**One-handed pruning shears: product brief**

**Who and why**
- Home gardeners who cut flowers, shoots and live branches, and carry the tool in a pocket.
- Cuts must be clean, because crushed live wood heals badly.

**Market**
- 200,000 a year, for right-handed users.
- Shelf price about €12; factory cost at most €3.00.

**Cutting**
- Takes live stems up to 15 mm.
- Multiplies the hand's force at least 3.5 times, with the middle of the hand 110 mm behind the pivot.
- Carries 300 N of hand force there without lasting damage, also with empty jaws squeezed hard shut.

**Hand**
- Open handles at most 90 mm across at mid-hand.
- At least 8 mm between the handles at the end of the stroke, so that skin is not pinched.
- Opens by itself; at most 10 N at mid-hand to shut the empty jaws.

**Carrying**
- Locks shut, and is locked and released by the thumb of the cutting hand with at most 10 N.
- The cutting edge is covered when shut.
- Shut, it fits in 220 x 65 x 25 mm and weighs at most 200 g.

**Life**
- 70,000 cuts.
- Used in rain, soil and sap; the owner wipes and oils it.
- The owner can take up wear at the pivot with an ordinary spanner.

**Maker and suppliers**
- We make low-priced garden hand tools. In house or from regular suppliers we have casting, forging, machining, moulding of plastics and rubber, sheet and wire work, cold forming, welding, heat treatment, grinding, plating, painting, and catalogue hardware.

**Design reasoning**

**What the hand asks of the tool**

The worst load is 300 N at 110 mm, or 33 N·m about the pivot. With a stem in the jaws, the wood takes this moment. With empty jaws, a stop has to take all of it.

The three hand targets pull against each other. Thick stems need a wide opening, a wide opening spreads the handles, and a thick stem lies far from the pivot, where the leverage is poor. I settle the jaws first and report what that costs the hand.

**A blade that passes a hook**

A blade closing on a flat anvil is simple and forgiving of play, but it presses the stem against a plate and bruises live wood. I choose a bypass cut: a convex blade slides past a concave hook. The hook's throat has a 27 mm radius and keeps the stem from sliding out.

At 35 degrees open, the jaws take a stem of about 17 mm. The handles then stand 109 mm across at mid-hand. Holding them to 90 mm would mean opening only 24 degrees, and the jaws would take less than 12 mm. I keep the 15 mm stem and accept the wide grip, if the buyer does.

**Steel plates in plastic handles**

Forged aluminium levers would be stiff and could meet the mass. They would still need a separate hardened blade, and trimming and machining as well. At €3.00 I prefer two blanked steel plates, each with a tang driven into a moulded handle.

The tangs reach 100 mm behind the pivot, almost to mid-hand. The hand's force then lies only 10 mm beyond the steel and bends the plastic with 300 N x 10 mm = 3 N·m. Tangs ending at 60 mm would leave the plastic 15 N·m.

The blade is 3 mm O1 tool steel, hardened to about 57 HRC at the edge. Its tang is worst loaded beside the rivet hole: 300 N x 82.7 mm = 24.8 N·m on a section 11.2 mm deep, less the 4.2 mm hole, gives about 490 MPa. The tang is drawn back to about 45 HRC for toughness. The hook is 4 mm C45, also hardened, and sees about 400 MPa beside its screw hole.

The handles are PA6 with 30% glass. Each socket tapers, so the tang wedges home, and ledges grip its last few millimetres. A rivet holds the blade's handle and an M4 screw the hook's.

**A pivot that can be reset**

A plain rivet would be the cheapest pivot, but the owner could not take up wear. I use a stud with a 7.95 mm journal, on which the blade turns. Two flats key the stud in the hook, so nothing rubs on the lock nut underneath. An 8 mm spanner sets that nut.

Above, a domed cap is tightened on the stud's shoulder. Its steel neck passes through the handle's plastic boss and retains the blade directly. The dome stands 0.25 mm clear of the boss, so no plastic is clamped and creep cannot loosen the pivot. A loaded stroke turns the blade in the direction that tightens the cap.

**One pin for both ends of the stroke**

Letting the tails meet would make a gentle stop, 33 N·m / 140 mm = 236 N, but the palm's skin lies there. A 7 mm pin in the hook stops a lug behind the blade's pivot instead. The lever is only 14.6 mm, so the pin takes 2.3 kN, and I estimate 3.1 kN at the bad end of the tolerances. In unhardened steel a 3.5 mm shank would yield at about 2.7 kN (0.58 x 480 MPa x 9.6 mm²), so the shank is 4.5 mm thick and carries 4.4 kN. Its hole leaves 3.1 mm of steel to the hook's inner edge. The lug pushes the pin away from that edge, and the hand's 300 N x 96.6 mm = 29 N·m bends the hook there to about 300 MPa, less than beside the screw hole. The lug's face is hollow, with a 4.2 mm radius, to spread the contact. The same pin stops the blade's heel at full opening, and stops the latch when it is pushed in.

**Spring and thumb latch**

The return spring has 1 mm wire, a 13.3 mm outside diameter, 8.5 active coils and a free length of 50 mm. That gives 0.64 N/mm: about 10 N with the jaws open and 23 N fully shut. A peg on each handle grips an end coil, so the spring cannot jump out.

A loop at the tails would lock the shears but needs the other hand. I put a latch beside the pivot, as a strut between the handle screw and the blade's heel. The spring presses the heel down behind a 0.4 mm tooth. Squeezing the handles lifts it clear, and the thumb can then push the latch aside. The tab stands 6 mm beyond the hook, on the right thumb's side.

A disc spring presses on the latch so that it stays where it is put. A steel bush sets that spring's height, however tight the screw is.

**Processes at 200,000 a year**

- **Blade and hook:** blanked from strip, with the holes near edges drilled, then hardened and ground on both faces. The blade is zinc plated and baked; its bore and bevels are ground afterwards, so they are true to size. Plated O1 serves the cost aim better than stainless. The hook is blackened and oiled.
- **Handles:** injection moulded, with a long side core for the socket and a second one for the spring seat and the hollow tail. This asks for draft on walls and cores, and for a parting line along the grip.
- **Stud, cap, bush and pin:** cold formed from wire, with little waste. The pin stays unhardened so that its tail can be riveted over.
- **Latch:** pierced, trimmed and bent in a progressive die, then hardened and plated.
- **Return spring:** coiled from wire with closed ends and coated.
- **Bought:** rivet, M4 x 16 button-head screw, both lock nuts, pivot washer and disc spring, all catalogue items.

**Assembly**

1. Lay the hook's handle on its face. Stand the bush in its roof and add disc spring and latch.
2. Swing the latch out, drive in the hook's tang, and fit screw and lock nut. Rivet in the stop pin.
3. Drive the blade's tang into its handle and set the rivet.
4. Tighten the cap on the stud. Grease the plates, lay the halves together, pass the stud through, and set washer and lock nut.
5. Open the jaws and spring the coil over its pegs.

**Check against the brief**

The blade's new edge, named below, is not yet in the model that follows. It holds up the release, as do the buyer's answer on the open handles, the sums for the hook's jaw and for the gap under load, and the costing.

- **15 mm stems:** met for size, about 17 mm. A clean cut is to be tested.
- **Force multiplied 3.5 times:** missed for thick stems. A 12 mm stem lies 30.5 mm from the pivot and gets 3.6; a 15 mm stem lies 35.4 mm out and gets 3.1. The blade's edge must be redrawn rounder and further back near its root, to bring this stem within 110 / 3.5 = 31.4 mm; a deeper throat would bare the latched edge and weaken the hook. The new curve and its overlap with the hook have to be worked out.
- **300 N:** to be tested. The steel sections behind the pivot have margin by the figures above. So has the stop pin, with 3.1 kN on it at the bad end of the tolerances, against 4.4 kN at yield. The hook's jaw has no figure yet: it narrows to 4.7 mm near its tip, and its bending by a stem there must be worked out before release.
- **Open handles 90 mm:** missed, 109 mm at mid-hand. At 70 mm behind the pivot, under the forefinger, they stand 86 mm across. Will the buyer take 109 mm? Even the 28 degrees that a 15 mm stem fills at 31.4 mm from the pivot would spread these grips to about 97 mm, and the overlap that covers the latched edge takes a few degrees more.
- **Gap 8 mm:** met unloaded, about 10 mm at the tails, where the grips come closest. Not shown at 300 N, which bends the tangs inward. That loss has to be calculated, and the tails set further apart if less than 8 mm is left.
- **Opens by itself:** met, with about 10 N left in the spring at full opening.
- **Shutting force 10 N:** met, 23 N x 32.5 / 110 = 6.8 N before friction.
- **Thumb latch 10 N:** to be tested; about 7 N is expected when oiled.
- **Edge covered:** met. Latched, it lies over the hook, about 2 mm or more inside the hook's outer edge.
- **Size:** met, 200 x 55 x 21 mm.
- **Mass:** met, about 155 g.
- **70,000 cuts:** to be tested. I expect about 100,000 strokes from the spring.
- **Wet use:** to be tested. The ground edge and the blackened hook depend on the owner's oil.
- **Pivot reset:** met, with one 8 mm spanner.
- **€3.00:** not costed; every piece and the assembly must be priced before release. Blanked plates, moulded handles, cold-formed small parts and a plated blade instead of a stainless one serve it.

design.py (build123d, millimetres) builds the pieces and their assembly, and ends with product, the parts list, where each made piece names the folder of its shop programs. Its other words: bodies: what moves as one, the first standing still; joins: how the copies of a body hold; joints: a tree, each at 0 in the pose drawn; after: joints that move first; holds_by: the pair that keeps a setting, or hand, or load; stops: copies that meet at the end of a range; springs: their two ends; order: each copy with the way it comes from, and how far; show: about six seconds of the product at work; set: formed after fitting; yearly: how many are made in a year; spec: the ratings, loads, sizes and flows of such a product.

FILE: design.py
"""Bypass pruner, latched shut and lying on its side. The pivot is the z axis and the jaws point along +y."""
from functools import cache
from math import copysign, cos, radians, sin, tan

from build123d import *


# Levels, from the middle plane of the handles
MID = 9.5  # that plane above the floor
TOP = 8  # flat faces of the handles' heads
SHEAR = 1.5  # the plane in which blade and hook slide
BLADE_T, HOOK_T, LATCH_T = 3, 4, 2
DISC_H, FLANGE_T = 0.5, 0.8  # working height of the latch's disc spring, and the flange over it
BLADE_CEILING, HOOK_CEILING = SHEAR + BLADE_T, SHEAR + LATCH_T + DISC_H + FLANGE_T

# Travel of the jaws from the latched place, and of the latch
OPEN, SQUEEZE, LATCH_SWING = 35, 3, 16

# Pivot: the stud's flats key it in the hook, so that nothing rubs on washer or lock nut, and hold it while that nut is set or undone.
# The cap is tightened on the stud's shoulder beforehand, flats against flats. The blade turns on the journal under the cap's neck;
# the loaded stroke drags the cap tighter. Boss and dome stand clear of each other, so no plastic is clamped.
THREAD, THREAD_PITCH = 5, 0.8  # ISO metric M5
THREAD_BLANK = THREAD - 0.65 * THREAD_PITCH
CAP_D, CAP_H = 18.5, 3.3
CAP_DOME = [(CAP_D / 2, 1), (6.5, 2.5), (3.4, CAP_H)]
TIP_CHAMFER, DIMPLE_D, DIMPLE_H = 0.5, 2, 0.5
BORE, BORE_PLAY, END_PLAY = 8, 0.05, 0.05
KEY_AF, KEY_PLAY, KEY_LEAD = 6, 0.1, 1.2
NECK_D, NECK_AF, NECK_PLAY, DOME_GAP, CAP_SINK_D = 12, 10, 0.3, 0.2, 6  # flats for a 10 mm spanner
WASHER_D, WASHER_HOLE, WASHER_T = 15, 5.3, 1  # ISO 7093 M5
TAKE_UP = 0.4  # the flats begin this far inside the blade and end this far inside the hook, so that the nut can follow the wear
BOSS_T, JOURNAL_L = TOP - BLADE_CEILING, BLADE_T + HOOK_T - TAKE_UP
NECK_H = BOSS_T + DOME_GAP
STUD_TOP, STUD_END = NECK_H + CAP_H, -MID - BLADE_CEILING - END_PLAY
STUD_THREADS = [(THREAD_PITCH, STUD_TOP), (STUD_END, -JOURNAL_L - THREAD_PITCH)]

# Fasteners, and the pin that stops the blade at both ends of its stroke
RIVET_AT, SCREW_AT, FASTENER_HOLE = (14.4, -27.3), (-14.5, -24.5), 4.2
PIN_AT, PIN_D, PIN_H, PIN_EDGE = (-9.4, -13.4), 7, 4, 0.3
PIN_SHANK, PIN_HOLE, PIN_SET_D, PIN_SET_H = 4.5, 4.6, 6.5, 1.4  # the hole leaves 3.1 of steel to the hook's edge

# Latch bush: the handle screw is tightened on it, steel to steel. Its sleeve stands in the handle's roof; under its flange
# the latch turns on the journal, pressed on the hook by the disc spring alone.
BUSH_D, BUSH_BORE, SLEEVE_D, FLANGE_D, BUSH_PLAY = 5, 4.1, 5.5, 9, 0.1
BUSH_STEPS = [(BUSH_D, 0, LATCH_T + DISC_H), (FLANGE_D, LATCH_T + DISC_H, HOOK_CEILING - SHEAR), (SLEEVE_D, HOOK_CEILING - SHEAR, TOP - SHEAR)]

# Return spring and its seats. The land of each peg grips an end coil
SPRING_Y, SPRING_D, SPRING_WIRE, SPRING_COILS = -32.5, 13.3, 1, 8.5
SEAT_X, SPRING_FREE = 8, 50
PEG_GRIP, PEG_LAND, PEG_L, PEG_TAPER, PEG_CORE = 0.1, 2, 4.5, 15, 6.5
PEG_D = SPRING_D - 2 * SPRING_WIRE + PEG_GRIP
MOUTH = [(-24.5, 7, 6), (-37, 7, 8), (-47, 0, 0.5), (-37, -7, 8), (-24.5, -7, 6)]  # y, z, corner radius

# Blade and hook. Arcs: centre, radius, angles at root and tip. Outlines: x, y, corner radius
EDGE_CENTRE, EDGE_R, EDGE_FROM, EDGE_TO = (-32.5, 19.3), 48.9, -15, 47.7
BEVEL, BEVEL_LAND, HONE, HONE_LAND = 12, 0.3, 28, 0.02
SPINE_MID, EYE_R, POINT_R = (-3.7, 26), 13, 0.4
BLADE_HEEL = [(-17.5, -3.7, 1.2), (-9.3, -0.1, 0.8)]
LUG_R, LUG_FROM, LUG_AT, LUG_TO = 4.2, 45, -5, -13  # the lug's hollow face meets the stop pin at LUG_AT and stands clear of its flank
LUG_TIP_R, LUG_TIP_TURN = 0.8, 141
BLADE_REAR = [(0.7, -11.8, 2), (3.5, -14.6, 3), (3.5, -24.2, 1.2)]
BLADE_SHOULDER = [(21, -31, 10), (21, -16.5, 3), (12.5, -1, 3), (14.5, 4, 1)]  # widest at the rivet
BACK_CENTRE, BACK_R, BACK_FROM, BACK_TO, BEAK_R = (-26, 19), 46.9, -14, 56.5, 0.8
RELIEF, RELIEF_FROM, RELIEF_W = 12, -12, 6  # the hook's face falls away behind the blade's edge
THROAT_CENTRE, THROAT_R, THROAT_FROM, THROAT_TO = (-14.5, 29), 27, -40, 63  # the hook's concave edge
THROAT_BEVEL, THROAT_LAND, THROAT_BEVEL_FROM = -55, 2, -30
HOOK_LEFT = [(-1, 11, 4), (-11.5, 7, 8), (-13, -5, 6), (-19.8, -15, 3)]
HOOK_RIGHT = [(-7, -22, 2), (-3, -12, 3), (7, -9, 10), (16.3, 2, 10), (18, 8, 0.5)]
TANG_END = -100
TANG = [(19.7, -46, 0), (19.2, TANG_END, 2), (13.5, TANG_END, 2), (13.3, -82, 20), (10.9, -48, 10), (9.7, -25.3, 3)]  # seats in the socket's taper

# Latch: a strut from the handle screw to the blade's heel. The heel rests behind its tooth, which passes only when the handles are squeezed.
# Its tab is bent over the hook's edge and stands proud on the thumb's side, where it is pushed in by one face and out by the other.
LATCH_REACH, TOOTH_H, LATCH_EYE_R, LATCH_EYE = 22.35, 0.4, 5.2, (170, 270, 25)  # the eye carries the disc spring's rim
LATCH_RIGHT = [(-13.1, -15, 3), (-12.8, -12, 6), (-11.3, -6.5, 8)]
LATCH_NOSE = [(TOOTH_H, 79.5, 0.8), (TOOTH_H, 85.5, 1.5), (0, 88, 1.3)]  # height over the reach, angle about the screw, corner radius
TAB_X, TAB_FRONT, TAB_REAR, TAB_R, TAB_DROP, TAB_CORNER = -16.5, -2.3, -9, 3, 7, 2
LATCH_LEFT = [(TAB_X, TAB_FRONT, 0), (TAB_X, TAB_REAR, 0), (-15.2, TAB_REAR, 0.6), (-18.8, -14, 3)]  # ends at the shoulder that meets the handle's wall

# Handles, as the right one lies. Rows: y, inner x, crest x, outer x, half height, fullness inside and outside
GRIP = [
    (-11, 7, 12, 22.4, 8.6, 0.95, 0.68),
    (-19, 6.8, 12, 24.6, 8.8, 0.95, 0.75),
    (-27, 6.6, 12, 26.5, 8.8, 0.95, 0.8),
    (-35, 6.5, 12.5, 27.5, 8.8, 0.95, 0.8),
    (-43, 6.5, 14, 26, 8.4, 0.8, 0.7),
    (-51, 7.3, 15, 23.7, 7.9, 0.65, 0.62),
    (-60, 8.5, 15.5, 22.8, 7.8, 0.6, 0.62),
    (-70, 9.8, 16, 22.9, 7.9, 0.6, 0.62),
    (-80, 10.5, 16.7, 23.4, 8, 0.6, 0.6),
    (-90, 10.8, 17, 23.6, 8, 0.6, 0.6),
    (-100, 10.8, 16.5, 23.4, 8.1, 0.6, 0.6),
    (-109, 10.6, 14.5, 22.8, 8.3, 0.65, 0.58),
    (-117, 9.2, 11.5, 22, 9, 0.7, 0.58),
    (-125, 7, 10, 20.8, 9.5, 0.7, 0.58),
    (-132, 6, 9, 19.2, 9.2, 0.7, 0.58),
    (-137, 6, 8.5, 17, 7.7, 0.6, 0.58),
    (-140.5, 6, 8.3, 13.8, 4.8, 0.55, 0.55),
    (-142, 7, 8.2, 10, 1.2, 0.55, 0.55),
]
SCOOP = [
    (-116, 5, 8, 14, 3.5, 0.55, 0.6),
    (-117.5, 5, 8, 18.2, 6.5, 0.55, 0.6),
    (-121, 5, 8, 19.6, 7.7, 0.55, 0.6),
    (-126, 5, 8, 18.8, 7.8, 0.55, 0.6),
    (-131.5, 5, 8, 17.5, 7.5, 0.55, 0.58),
    (-136, 5, 8, 15.5, 6.2, 0.55, 0.58),
    (-139, 5, 8, 12.8, 3.8, 0.55, 0.55),
    (-140.3, 5, 8, 9.8, 1, 0.55, 0.55),
]
SCOOP_RIM = [(0, -100, 0), (10.6, -114.5, 3), (8.8, -144, 0), (0, -144, 0)]
SEAM_W, SEAM_DEPTH, DRAFT, HEAD_END = 0.8, 0.3, 2, -60  # the heads are flat as far back as HEAD_END
BOSS_R, BOSS_FROM, BOSS_TO, BOSS_SIDE, BOSS_EDGE = 11.3, 30, 243, 21.5, 1
BOSS_ROOT = [(8.8, -31), (17, -31)]
NOSE = [(-30, -17, 0), (-21, -11.5, 2), (-14.3, -13.7, 2), (-14.3, -18.3, 2), (-4, -25.5, 0), (-4, -5, 0), (-30, -5, 0)]
NOSE_EDGE = 0.8
POCKET = [(-14, 14, 0), (27, 14, 0), (27, -14.5, 0), (21.2, -14.5, 1), (24.4, -35, 15), (20.8, -48, 2),
          (9.6, -48, 0.5), (9.6, -26.8, 1), (-14, -26.8, 0)]
SOCKET = [(40, 10.1, 20.5), (-48, 10.9, 19.7), (-82, 13.3, 19.4), (-121, 13.7, 19)]  # y, inner x, outer x
POCKET_DRAFT, SOCKET_DRAFT, SOCKET_FLOOR, SOCKET_R, LEDGE_W, LEDGE_GRIP = 3, 1, -5, 1.2, 1, 4


def polar(centre, radius, angle):
    return centre[0] + radius * cos(radians(angle)), centre[1] + radius * sin(radians(angle))


def upright(at, angle):
    """A vertical plane through this point, its x axis at this angle."""
    return Plane(at, x_dir=polar((0, 0), 1, angle), z_dir=polar((0, 0), 1, angle - 90))


def xy(corners):
    return [corner[:2] for corner in corners]


def round_corners(sketch, corners):
    for x, y, radius in corners:
        if radius:
            fillet(sketch.vertices().sort_by_distance((x, y, 0))[0], radius)


def rounded(corners):
    with BuildSketch() as sketch:
        with BuildLine():
            Polyline(xy(corners), close=True)
        make_face()
        round_corners(sketch, corners)
    face = sketch.face()
    return face if face.normal_at().Z > 0 else -face


def bevel(centre, radius, start, z, angle):
    """What is ground off along an arc: the top of a convex edge or, at a negative angle, the underside of a concave one."""
    way, slope = copysign(1, angle), tan(radians(angle))
    with BuildPart() as ground:
        with BuildSketch(upright(centre, start)):
            Polygon((radius + way, z - slope), (radius + way, z + way * HOOK_T), (radius - HOOK_T / slope, z + way * HOOK_T), align=None)
        revolve(axis=Axis(centre, (0, 0, 1)), revolution_arc=100)
    return ground.part


def flatted(diameter, across_flats):
    """A round with two flats, which face along y."""
    with BuildSketch() as sketch:
        Circle(diameter / 2)
        Rectangle(2 * diameter, across_flats, mode=Mode.INTERSECT)
    return sketch.face()


def blade_outline():
    root, tip = polar(EDGE_CENTRE, EDGE_R, EDGE_FROM), polar(EDGE_CENTRE, EDGE_R, EDGE_TO)
    heel, rear = xy(BLADE_HEEL), BLADE_REAR + TANG[::-1] + BLADE_SHOULDER
    pin = Vector(PIN_AT).rotate(Axis.Z, SQUEEZE)  # where the blade meets it at the end of the stroke
    hollow = polar((pin.X, pin.Y), PIN_D / 2 - LUG_R, LUG_AT)
    lug = [polar(hollow, LUG_R, angle) for angle in (LUG_FROM, LUG_AT, LUG_TO)]
    with BuildSketch() as outline:
        with BuildLine():
            RadiusArc(root, tip, -EDGE_R)
            ThreePointArc(tip, SPINE_MID, heel[0])
            Line(heel)
            RadiusArc(heel[1], lug[0], -EYE_R)
            cradle = ThreePointArc(lug)
            lug_tip = JernArc(cradle @ 1, cradle % 1, LUG_TIP_R, LUG_TIP_TURN)
            Polyline(lug_tip @ 1, *xy(rear), root)
        make_face()
        round_corners(outline, BLADE_HEEL + rear + [(*tip, POINT_R)])
    return outline.face()


def make_blade():
    """Its sliding face is z = 0."""
    with BuildPart() as blade:
        extrude(blade_outline(), BLADE_T, dir=(0, 0, 1))
        Hole(BORE / 2)
        with Locations(RIVET_AT):
            Hole(FASTENER_HOLE / 2)
        add(bevel(EDGE_CENTRE, EDGE_R, EDGE_FROM, BEVEL_LAND, BEVEL), mode=Mode.SUBTRACT)
        add(bevel(EDGE_CENTRE, EDGE_R, EDGE_FROM, HONE_LAND, HONE), mode=Mode.SUBTRACT)
    return blade.part


def hook_outline():
    root, tip = polar(BACK_CENTRE, BACK_R, BACK_FROM), polar(BACK_CENTRE, BACK_R, BACK_TO)
    beak, throat = polar(THROAT_CENTRE, THROAT_R, THROAT_TO), polar(THROAT_CENTRE, THROAT_R, THROAT_FROM)
    rear = HOOK_LEFT + [(-x, y, radius) for x, y, radius in TANG] + HOOK_RIGHT
    with BuildSketch() as outline:
        with BuildLine():
            RadiusArc(root, tip, -BACK_R)
            Line(tip, beak)
            RadiusArc(beak, throat, THROAT_R)
            Polyline(throat, *xy(rear), root)
        make_face()
        round_corners(outline, rear + [(*tip, BEAK_R), (*beak, BEAK_R), (*throat, BEAK_R), (*root, POINT_R)])
    return outline.face()


def key_hole():
    return flatted(BORE - BORE_PLAY + KEY_PLAY, KEY_AF + KEY_PLAY)


RELIEF_Z = -RELIEF_W * tan(radians(RELIEF))


def make_hook():
    """Its sliding face is z = 0."""
    with BuildPart() as hook:
        extrude(hook_outline(), HOOK_T, dir=(0, 0, -1))
        extrude(key_hole(), HOOK_T, dir=(0, 0, -1), mode=Mode.SUBTRACT)
        with Locations(SCREW_AT):
            Hole(FASTENER_HOLE / 2)
        with Locations(PIN_AT):
            Hole(PIN_HOLE / 2)
        add(bevel(EDGE_CENTRE, EDGE_R + RELIEF_W, RELIEF_FROM, RELIEF_Z, RELIEF), mode=Mode.SUBTRACT)
        add(bevel(THROAT_CENTRE, THROAT_R, THROAT_BEVEL_FROM, -THROAT_LAND, THROAT_BEVEL), mode=Mode.SUBTRACT)
    return hook.part


def section(y, inner, crest, outer, high, full_in, full_out, seam=True):
    """Four Bezier quarters that lean in from the parting; the seam is a notch on the inner side."""
    lean, lip, edges = high * tan(radians(DRAFT)), SEAM_W / 2 * seam, []
    for up in (1, -1):
        for x, z, full, way in ((inner, lip, full_in, 1), (outer, 0, full_out, -1)):
            poles = (x, z), (x + way * lean * full, z + (high - z) * full), (crest + (x - crest) * full, high), (crest, high)
            edges.append(Edge.make_bezier(*[(u, y, up * v) for u, v in poles]))
        if seam:
            edges.append(Edge.make_line((inner + SEAM_DEPTH, y, 0), (inner, y, up * lip)))
    return Wire(edges)


@cache
def grip():
    with BuildPart() as body:
        add(Solid.make_loft([section(*row) for row in GRIP]))
        with Locations((0, HEAD_END, TOP + 2), (0, HEAD_END, -TOP - 2)):
            Box(60, 60, 4, align=(Align.CENTER, Align.MIN, Align.CENTER), mode=Mode.SUBTRACT)
    return body.part


@cache
def side_hollows():
    """The scoop of the tail with its flat rim, and the mouth in which the spring sits."""
    with BuildPart() as hollows:
        add(Solid.make_loft([section(*row, seam=False) for row in SCOOP]))
        extrude(rounded(SCOOP_RIM), MID + 1, both=True)
        extrude(Plane.YZ.offset(SEAT_X) * rounded(MOUTH), -SEAT_X, taper=-DRAFT)
    return hollows.part


def pocket(ceiling):
    """The room in the head, open underneath, in which the tang is fastened."""
    with BuildPart() as room:
        extrude(Pos(0, 0, ceiling) * rounded(POCKET), -ceiling - MID, taper=-POCKET_DRAFT)
    return room.part


def socket(ceiling, underside):
    """The bore that cores the grip. The tang is driven into its taper, between flat faces above and two ledges below,
    which rise with the core's draft until they grip the tang's end."""
    rings = []
    for y, inner, outer in SOCKET:
        fall = (y - TANG_END - LEDGE_GRIP) * tan(radians(SOCKET_DRAFT))
        above = [(LEDGE_W, ceiling, 0), (LEDGE_W, SHEAR, 0), (0, SHEAR, 0)] if underside < SHEAR else [(0, ceiling, 0)]
        wall = [*above, (0, underside - fall, 0), (LEDGE_W, underside - fall, 0), (LEDGE_W, SOCKET_FLOOR - fall, SOCKET_R)]
        corners = [(inner + step, z, r) for step, z, r in wall] + [(outer - step, z, r) for step, z, r in wall[::-1]]
        rings.append((Plane.XZ.offset(-y) * rounded(corners)).outer_wire())
    return Solid.make_loft(rings, ruled=True)


def boss():
    """The cheek of the blade handle that reaches forward over the pivot."""
    with BuildPart() as cheek:
        with BuildSketch(Plane.XY.offset(BLADE_CEILING)):
            with BuildLine():
                eye = CenterArc((0, 0), BOSS_R, BOSS_FROM, BOSS_TO - BOSS_FROM)
                TangentArc(eye @ 1, BOSS_ROOT[0], tangent=eye % 1)
                Polyline(*BOSS_ROOT, eye @ 0 - (eye % 0) * BOSS_SIDE, eye @ 0)
            make_face()
        extrude(amount=BOSS_T, dir=(0, 0, 1))
        draft(cheek.faces().filter_by(Axis.Z, reverse=True), Plane.XY.offset(BLADE_CEILING), DRAFT)
        fillet(cheek.edges().group_by(Axis.Z)[-1].sort_by(Axis.Y)[1:], BOSS_EDGE)
    return cheek.part


def handle(ceiling, underside, cheek=None):
    """What both handles share."""
    with BuildPart() as shell:
        add(grip())
        add(socket(ceiling, underside), mode=Mode.SUBTRACT)
        add(pocket(ceiling), mode=Mode.SUBTRACT)
        if cheek:
            add(cheek)
        add(side_hollows(), mode=Mode.SUBTRACT)
        seat = Plane.YZ.offset(SEAT_X).shift_origin((SEAT_X, SPRING_Y, 0))
        with BuildSketch(seat):
            Circle(PEG_D / 2)
        extrude(amount=-PEG_LAND, taper=SOCKET_DRAFT)
        extrude(shell.faces().filter_by(Axis.X).sort_by_distance((SEAT_X - PEG_LAND, SPRING_Y, 0))[0], PEG_L - PEG_LAND, taper=PEG_TAPER)
        with BuildSketch(seat):
            Circle(PEG_CORE / 2)
        extrude(amount=-PEG_L, taper=-DRAFT, mode=Mode.SUBTRACT)
    return shell.part


def make_blade_handle():
    with BuildPart() as right:
        add(handle(BLADE_CEILING, SHEAR, cheek=boss()))
        with BuildSketch(Plane.XY.offset(BLADE_CEILING)):
            Circle((NECK_D + NECK_PLAY) / 2)
        extrude(amount=BOSS_T, taper=-DRAFT, mode=Mode.SUBTRACT)
        with Locations(RIVET_AT):
            Hole(FASTENER_HOLE / 2)
    return right.part


def make_hook_handle():
    with BuildPart() as left:
        add(handle(HOOK_CEILING, SHEAR - HOOK_T).mirror(Plane.YZ))
        extrude(rounded(NOSE), TOP + 1, taper=-DRAFT, mode=Mode.SUBTRACT)
        fillet(left.edges().filter_by(lambda edge: edge.center().Z > TOP - NOSE_EDGE and edge.center().Y > SCREW_AT[1]), NOSE_EDGE)
        with Locations(SCREW_AT):
            Hole((SLEEVE_D + BUSH_PLAY) / 2)
    return left.part


def latch_outline():
    """The latch up to the bend of its tab."""
    eye = [polar(SCREW_AT, LATCH_EYE_R, angle) for angle in LATCH_EYE]
    nose = [(*polar(SCREW_AT, LATCH_REACH + high, angle), radius) for high, angle, radius in LATCH_NOSE]
    corners = LATCH_RIGHT + nose + LATCH_LEFT
    with BuildSketch() as outline:
        with BuildLine():
            ThreePointArc(eye)
            Polyline(eye[-1], *xy(corners), eye[0])
        make_face()
        round_corners(outline, corners)
    return outline.face()


def make_latch():
    """Its underside is z = 0."""
    with BuildPart() as latch:
        extrude(latch_outline(), LATCH_T, dir=(0, 0, 1))
        with BuildSketch(upright((TAB_X, TAB_REAR), 180)):
            with Locations((0, -TAB_R)):
                Circle(TAB_R + LATCH_T)
                Circle(TAB_R, mode=Mode.SUBTRACT)
                Rectangle(TAB_R + LATCH_T, TAB_R + LATCH_T, align=Align.MIN, mode=Mode.INTERSECT)
            with Locations((TAB_R, -TAB_R)):
                Rectangle(LATCH_T, TAB_DROP, align=(Align.MIN, Align.MAX))
        extrude(amount=TAB_FRONT - TAB_REAR, dir=(0, 1, 0))
        fillet(latch.edges().group_by(Axis.Z)[0].sort_by(SortBy.LENGTH)[:2], TAB_CORNER)
        with Locations(SCREW_AT):
            Hole((BUSH_D + BUSH_PLAY) / 2)
    return latch.part


def make_latch_bush():
    """It stands on the hook at z = 0."""
    with BuildPart() as bush:
        for size, low, high in BUSH_STEPS:
            with BuildSketch(Plane.XY.offset(low)):
                Circle(size / 2)
            extrude(amount=high - low)
        Hole(BUSH_BORE / 2)
    return bush.part


def make_stop_pin(tail=0):
    """As riveted, or with a plain tail of this length. The head seats on z = 0."""
    with BuildPart() as pin:
        Cylinder(PIN_D / 2, PIN_H, align=(Align.CENTER, Align.CENTER, Align.MIN))
        fillet(pin.edges().sort_by(Axis.Z)[-1], PIN_EDGE)
        Cylinder(PIN_SHANK / 2, HOOK_T + tail, align=(Align.CENTER, Align.CENTER, Align.MAX))
        if not tail:
            with Locations((0, 0, -HOOK_T)):
                Cylinder(PIN_SET_D / 2, PIN_SET_H, align=(Align.CENTER, Align.CENTER, Align.MAX))
            fillet(pin.edges().sort_by(Axis.Z)[0], PIN_SET_H / 2)
    return pin.part


def make_pivot_cap():
    """A domed nut; the dome's underside is z = 0."""
    with BuildPart() as cap:
        with BuildSketch(Plane.XZ):
            with BuildLine():
                ThreePointArc(CAP_DOME)
                Polyline(CAP_DOME[-1], (0, CAP_H), (0, 0), (CAP_D / 2, 0), CAP_DOME[0])
            make_face()
        revolve()
        extrude(flatted(NECK_D, NECK_AF), NECK_H, dir=(0, 0, -1))
        with Locations(Location((0, 0, -NECK_H), (180, 0, 0))):
            CounterSinkHole(THREAD / 2, CAP_SINK_D / 2, counter_sink_angle=90)
    return cap.part

def make_pivot_stud():
    """The journal's upper shoulder is z = 0, and its lower end has a lead-in. Both threads stop one pitch short of it."""
    with BuildPart() as stud:
        Cylinder((BORE - BORE_PLAY) / 2, JOURNAL_L, align=(Align.CENTER, Align.CENTER, Align.MAX))
        chamfer(stud.edges().sort_by(Axis.Z)[0], KEY_LEAD)
        with BuildSketch(Plane.XY.offset(TAKE_UP - BLADE_T)):
            Circle(BORE)
            Rectangle(2 * BORE, KEY_AF, mode=Mode.SUBTRACT)
        extrude(amount=-HOOK_T, mode=Mode.SUBTRACT)
        for size, low, high in [(THREAD_BLANK, STUD_END, STUD_TOP), *[(THREAD, *span) for span in STUD_THREADS]]:
            with BuildSketch(Plane.XY.offset(low)):
                Circle(size / 2)
            extrude(amount=high - low)
        rims = stud.edges().filter_by(GeomType.CIRCLE).group_by(Axis.Z)
        chamfer(rims[0] + rims[-1], TIP_CHAMFER)
        with Locations((0, 0, STUD_TOP - DIMPLE_H / 2)):
            Cone(0, DIMPLE_D / 2, DIMPLE_H, mode=Mode.SUBTRACT)
    return stud.part

def ring(outer, inner, length):
    with BuildPart() as tube:
        with BuildSketch():
            Circle(outer / 2)
            Circle(inner / 2, mode=Mode.SUBTRACT)
        extrude(amount=length)
    return tube.part


def make_spring():
    return ring(SPRING_D, SPRING_D - 2 * SPRING_WIRE, 2 * SEAT_X)  # the room that the coil takes


def make_pivot_washer():
    return ring(WASHER_D, WASHER_HOLE, WASHER_T)


def make_disc_spring(outer=10, inner=5.2, sheet=0.4):
    """DIN 2093 B, 0.7 high when free; at its working height it presses with about 180 N."""
    with BuildPart() as disc:
        with BuildSketch(Plane.XZ):
            Polygon((outer / 2, 0), (outer / 2, sheet), (inner / 2, DISC_H), (inner / 2, DISC_H - sheet), align=None)
        revolve()
    return disc.part


def make_screw(d=4, length=16, head=7.6, high=2.2, rim=0.4, key=2.5):
    """ISO 7380."""
    with BuildPart() as screw:
        with BuildSketch(Plane.XZ):
            with BuildLine():
                Polyline((0.4 * d, high), (0, high), (0, -length), (d / 2, -length), (d / 2, 0), (head / 2, 0), (head / 2, rim))
                RadiusArc((head / 2, rim), (0.4 * d, high), -d)
            make_face()
        revolve()
        with BuildSketch(Plane.XY.offset(high)):
            RegularPolygon(key / 2, 6, major_radius=False)
        extrude(amount=rim - high, mode=Mode.SUBTRACT)
    return screw.part


def make_nut(d=4, flats=7, body=3.2, collar=6.6, high=4.2):
    """DIN 980 V, an all-metal lock nut."""
    with BuildPart() as nut:
        with BuildSketch():
            RegularPolygon(flats / 2, 6, major_radius=False)
        extrude(amount=body)
        Cylinder(collar / 2, high, align=(Align.CENTER, Align.CENTER, Align.MIN))
        Hole(d / 2)
    return nut.part


def make_pivot_nut():
    """DIN 985 M5, for an 8 mm spanner."""
    return make_nut(THREAD, flats=8, body=3.2, collar=7.5, high=5)


def make_rivet(d=4, head=7, high=2.4, bore=2.8, deep=1.2, roll=6, clamped=TOP - SHEAR):
    """A semi-tubular rivet, as set: its end is rolled over on the blade with little force, and its shank doesn't swell."""
    with BuildPart() as rivet:
        with BuildSketch(Plane.XZ):
            with BuildLine():
                Polyline((head / 2, 0), (d / 2, 0), (d / 2, -clamped), (roll / 2, -clamped))
                SagittaArc((roll / 2, -clamped), (bore / 2, -clamped), (roll - bore) / 4)
                Polyline((bore / 2, -clamped), (0, deep - clamped), (0, high))
                TangentArc((0, high), (head / 2, 0), tangent=(1, 0))
            make_face()
        revolve()
    return rivet.part


FACE_Z, TOP_Z = MID + SHEAR, MID + TOP
SHOULDER_Z, WASHER_Z = FACE_Z + BLADE_T + END_PLAY, FACE_Z - HOOK_T

if __name__ == "__main__":
    assembly = Compound(children=[
        Pos(0, 0, FACE_Z) * make_hook(),  # Hook-1
        Pos(0, 0, MID) * make_hook_handle(),  # Hook handle-1
        Pos(*PIN_AT, FACE_Z) * make_stop_pin(),  # Stop pin-1
        Pos(0, 0, FACE_Z) * make_latch(),  # Latch-1
        Pos(*SCREW_AT, FACE_Z + LATCH_T) * make_disc_spring(),  # Latch disc spring-1
        Pos(*SCREW_AT, FACE_Z) * make_latch_bush(),  # Latch bush-1
        Pos(*SCREW_AT, TOP_Z) * make_screw(),  # Handle screw-1
        Pos(*SCREW_AT, FACE_Z - HOOK_T) * Rot(180, 0, 30) * make_nut(),  # Lock nut-1
        Pos(0, 0, FACE_Z) * make_blade(),  # Blade-1
        Pos(0, 0, MID) * make_blade_handle(),  # Blade handle-1
        Pos(*RIVET_AT, TOP_Z) * make_rivet(),  # Rivet-1
        Pos(0, 0, SHOULDER_Z + NECK_H) * make_pivot_cap(),  # Pivot cap-1
        Pos(0, 0, SHOULDER_Z) * make_pivot_stud(),  # Pivot stud-1
        Pos(0, 0, WASHER_Z - WASHER_T) * make_pivot_washer(),  # Pivot washer-1
        Pos(0, 0, WASHER_Z - WASHER_T) * Rot(180, 0, 0) * make_pivot_nut(),  # Pivot lock nut-1
        Pos(-SEAT_X, SPRING_Y, MID) * Rot(0, 90, 0) * make_spring(),  # Spring-1
    ])

product = {
    "name": "Bypass pruning shears",
    "yearly": 200000,
    "pieces": {
        "Blade": {"folder": "blade", "material": "tool steel O1", "finish": "#5a6164 zinc"},
        "Hook": {"folder": "hook", "material": "steel C45", "finish": "blackened steel"},
        "Blade handle": {"folder": "blade_handle", "material": "PA6-GF30", "finish": "#76b022 plastic"},
        "Hook handle": {"folder": "hook_handle", "material": "PA6-GF30", "finish": "#76b022 plastic"},
        "Latch": {"folder": "latch", "material": "steel C45", "finish": "zinc steel"},
        "Latch bush": {"folder": "latch_bush", "material": "bolt steel 23MnB4", "finish": "zinc steel"},
        "Stop pin": {"folder": "stop_pin", "material": "bolt steel 23MnB4", "finish": "zinc steel", "set": True},
        "Pivot cap": {"folder": "pivot_cap", "material": "cold-heading steel C10C", "finish": "black zinc flake",
                      "threads": [{"male": False, "d": THREAD, "pitch": THREAD_PITCH, "from": [0, 0, -NECK_H], "to": [0, 0, CAP_H]}]},
        "Pivot stud": {"folder": "pivot_stud", "material": "bolt steel 23MnB4", "finish": "zinc steel",
                       "threads": [{"male": True, "d": THREAD, "pitch": THREAD_PITCH, "from": [0, 0, low], "to": [0, 0, high]} for low, high in STUD_THREADS]},
        "Spring": {"folder": "spring", "material": "spring steel", "finish": "black zinc flake"},
        "Rivet": {"bought": "semi-tubular rivet 4 x 9, round head, steel, grips 6.5", "material": "mild steel", "finish": "black zinc flake", "grams": 1.2, "set": True},
        "Handle screw": {"bought": "ISO7380 M4x16", "finish": "black zinc flake"},
        "Lock nut": {"bought": "all-metal lock nut DIN 980 V M4, class 8, zinc plated", "material": "steel", "finish": "zinc steel", "grams": 0.9,
                     "threads": [{"male": False, "d": 4, "pitch": 0.7, "from": [0, 0, 0], "to": [0, 0, 4.2]}]},
        "Latch disc spring": {"bought": "disc spring DIN 2093 B, 10 x 5.2 x 0.4, stainless, 190 N", "material": "stainless spring steel 301", "finish": "stainless", "grams": 0.2},
        "Pivot washer": {"bought": "large or penny washer ISO7093 M5, 15 x 1, zinc steel", "material": "mild steel", "finish": "zinc steel", "grams": 1.2},
        "Pivot lock nut": {"bought": "nylon-insert lock nut DIN 985 M5, class 8, zinc plated", "material": "steel", "finish": "zinc steel", "grams": 1.2,
                           "threads": [{"male": False, "d": THREAD, "pitch": THREAD_PITCH, "from": [0, 0, 0], "to": [0, 0, 3.2]}]},
    },
    "bodies": {
        # The pivot nut is a setting; it is drawn as set and counted with the hook
        "hook": ["Hook-1", "Hook handle-1", "Pivot cap-1", "Pivot stud-1", "Pivot washer-1", "Pivot lock nut-1"],
        "blade": ["Blade-1", "Blade handle-1", "Rivet-1"],
        "latch": ["Latch-1"],
    },
    "joins": [["Stop pin-1", "Hook-1", "stake"]],
    "joints": [
        {"name": "latch", "type": "hinge", "on": "hook", "moves": "latch", "at": [*SCREW_AT, FACE_Z], "axis": [0, 0, 1],
         "range": [0, LATCH_SWING], "after": {"jaws": -SQUEEZE}, "holds_by": ["Latch disc spring-1", "Latch-1"]},
        {"name": "jaws", "type": "hinge", "on": "hook", "moves": "blade", "at": [0, 0, FACE_Z], "axis": [0, 0, 1],
         "range": [-SQUEEZE, OPEN], "after": {"latch": LATCH_SWING}},
    ],
    "stops": [
        {"joint": "jaws", "at": OPEN, "between": ["Blade-1", "Stop pin-1"]},
        {"joint": "jaws", "at": -SQUEEZE, "between": ["Blade-1", "Stop pin-1"]},
        {"joint": "latch", "at": 0, "between": ["Latch-1", "Stop pin-1"]},
        {"joint": "latch", "at": LATCH_SWING, "between": ["Latch-1", "Hook handle-1"]},
    ],
    "springs": [{"copy": "Spring-1", "from": ["hook", [-SEAT_X, SPRING_Y, MID]], "to": ["blade", [SEAT_X, SPRING_Y, MID]]}],
    "order": [
        # The hook handle lies on its face: the bush stands in its roof and locates disc spring and latch, which is swung out to let the tang in
        {"put": ["Hook handle-1"]},
        {"put": ["Latch bush-1"], "from": [0, 0, -1], "travel": 20},
        {"put": ["Latch disc spring-1"], "from": [0, 0, -1], "travel": 15},
        {"put": ["Latch-1"], "from": [0, 0, -1], "travel": 15},
        {"put": ["Hook-1"], "from": [0, 1, 0], "travel": 105},
        {"put": ["Handle screw-1"], "from": [0, 0, 1], "travel": 20},
        {"put": ["Lock nut-1"], "from": [0, 0, -1], "travel": 15},
        {"put": ["Stop pin-1"], "from": [0, 0, 1], "travel": 15},
        {"group": "blade half", "steps": [
            {"put": ["Blade-1"]},
            {"put": ["Blade handle-1"], "from": [0, -1, 0], "travel": 120},
            {"put": ["Rivet-1"], "from": [0, 0, 1], "travel": 15},
        ]},
        {"put": ["@blade half"], "from": [0, 0, 1], "travel": 25},
        {"group": "pivot", "steps": [
            {"put": ["Pivot cap-1"]},
            {"put": ["Pivot stud-1"], "from": [0, 0, -1], "travel": 10},
        ]},
        {"put": ["@pivot"], "from": [0, 0, 1], "travel": 25},
        {"put": ["Pivot washer-1"], "from": [0, 0, -1], "travel": 10},
        {"put": ["Pivot lock nut-1"], "from": [0, 0, -1], "travel": 10},
        {"put": ["Spring-1"], "from": [0, 0, 1], "travel": 20},  # squeezed and sprung over the pegs, with the jaws open
    ],
    "show": [
        {"move": {"jaws": -SQUEEZE}, "seconds": 0.3},
        {"move": {"latch": LATCH_SWING}, "seconds": 0.6},
        {"move": {"jaws": OPEN}, "seconds": 0.9},
        {"move": {"jaws": -SQUEEZE}, "seconds": 1.2},
        {"move": {"jaws": OPEN}, "seconds": 0.9},
        {"move": {"jaws": -SQUEEZE}, "seconds": 1.2},
        {"move": {"latch": 0}, "seconds": 0.6},
        {"move": {"jaws": 0}, "seconds": 0.3},
    ],
    "spec": {"size": [200, 55, None], "grams": 155, "use": "held, outdoor", "loads": [{"joint": "jaws", "newtons": 300}]},
}
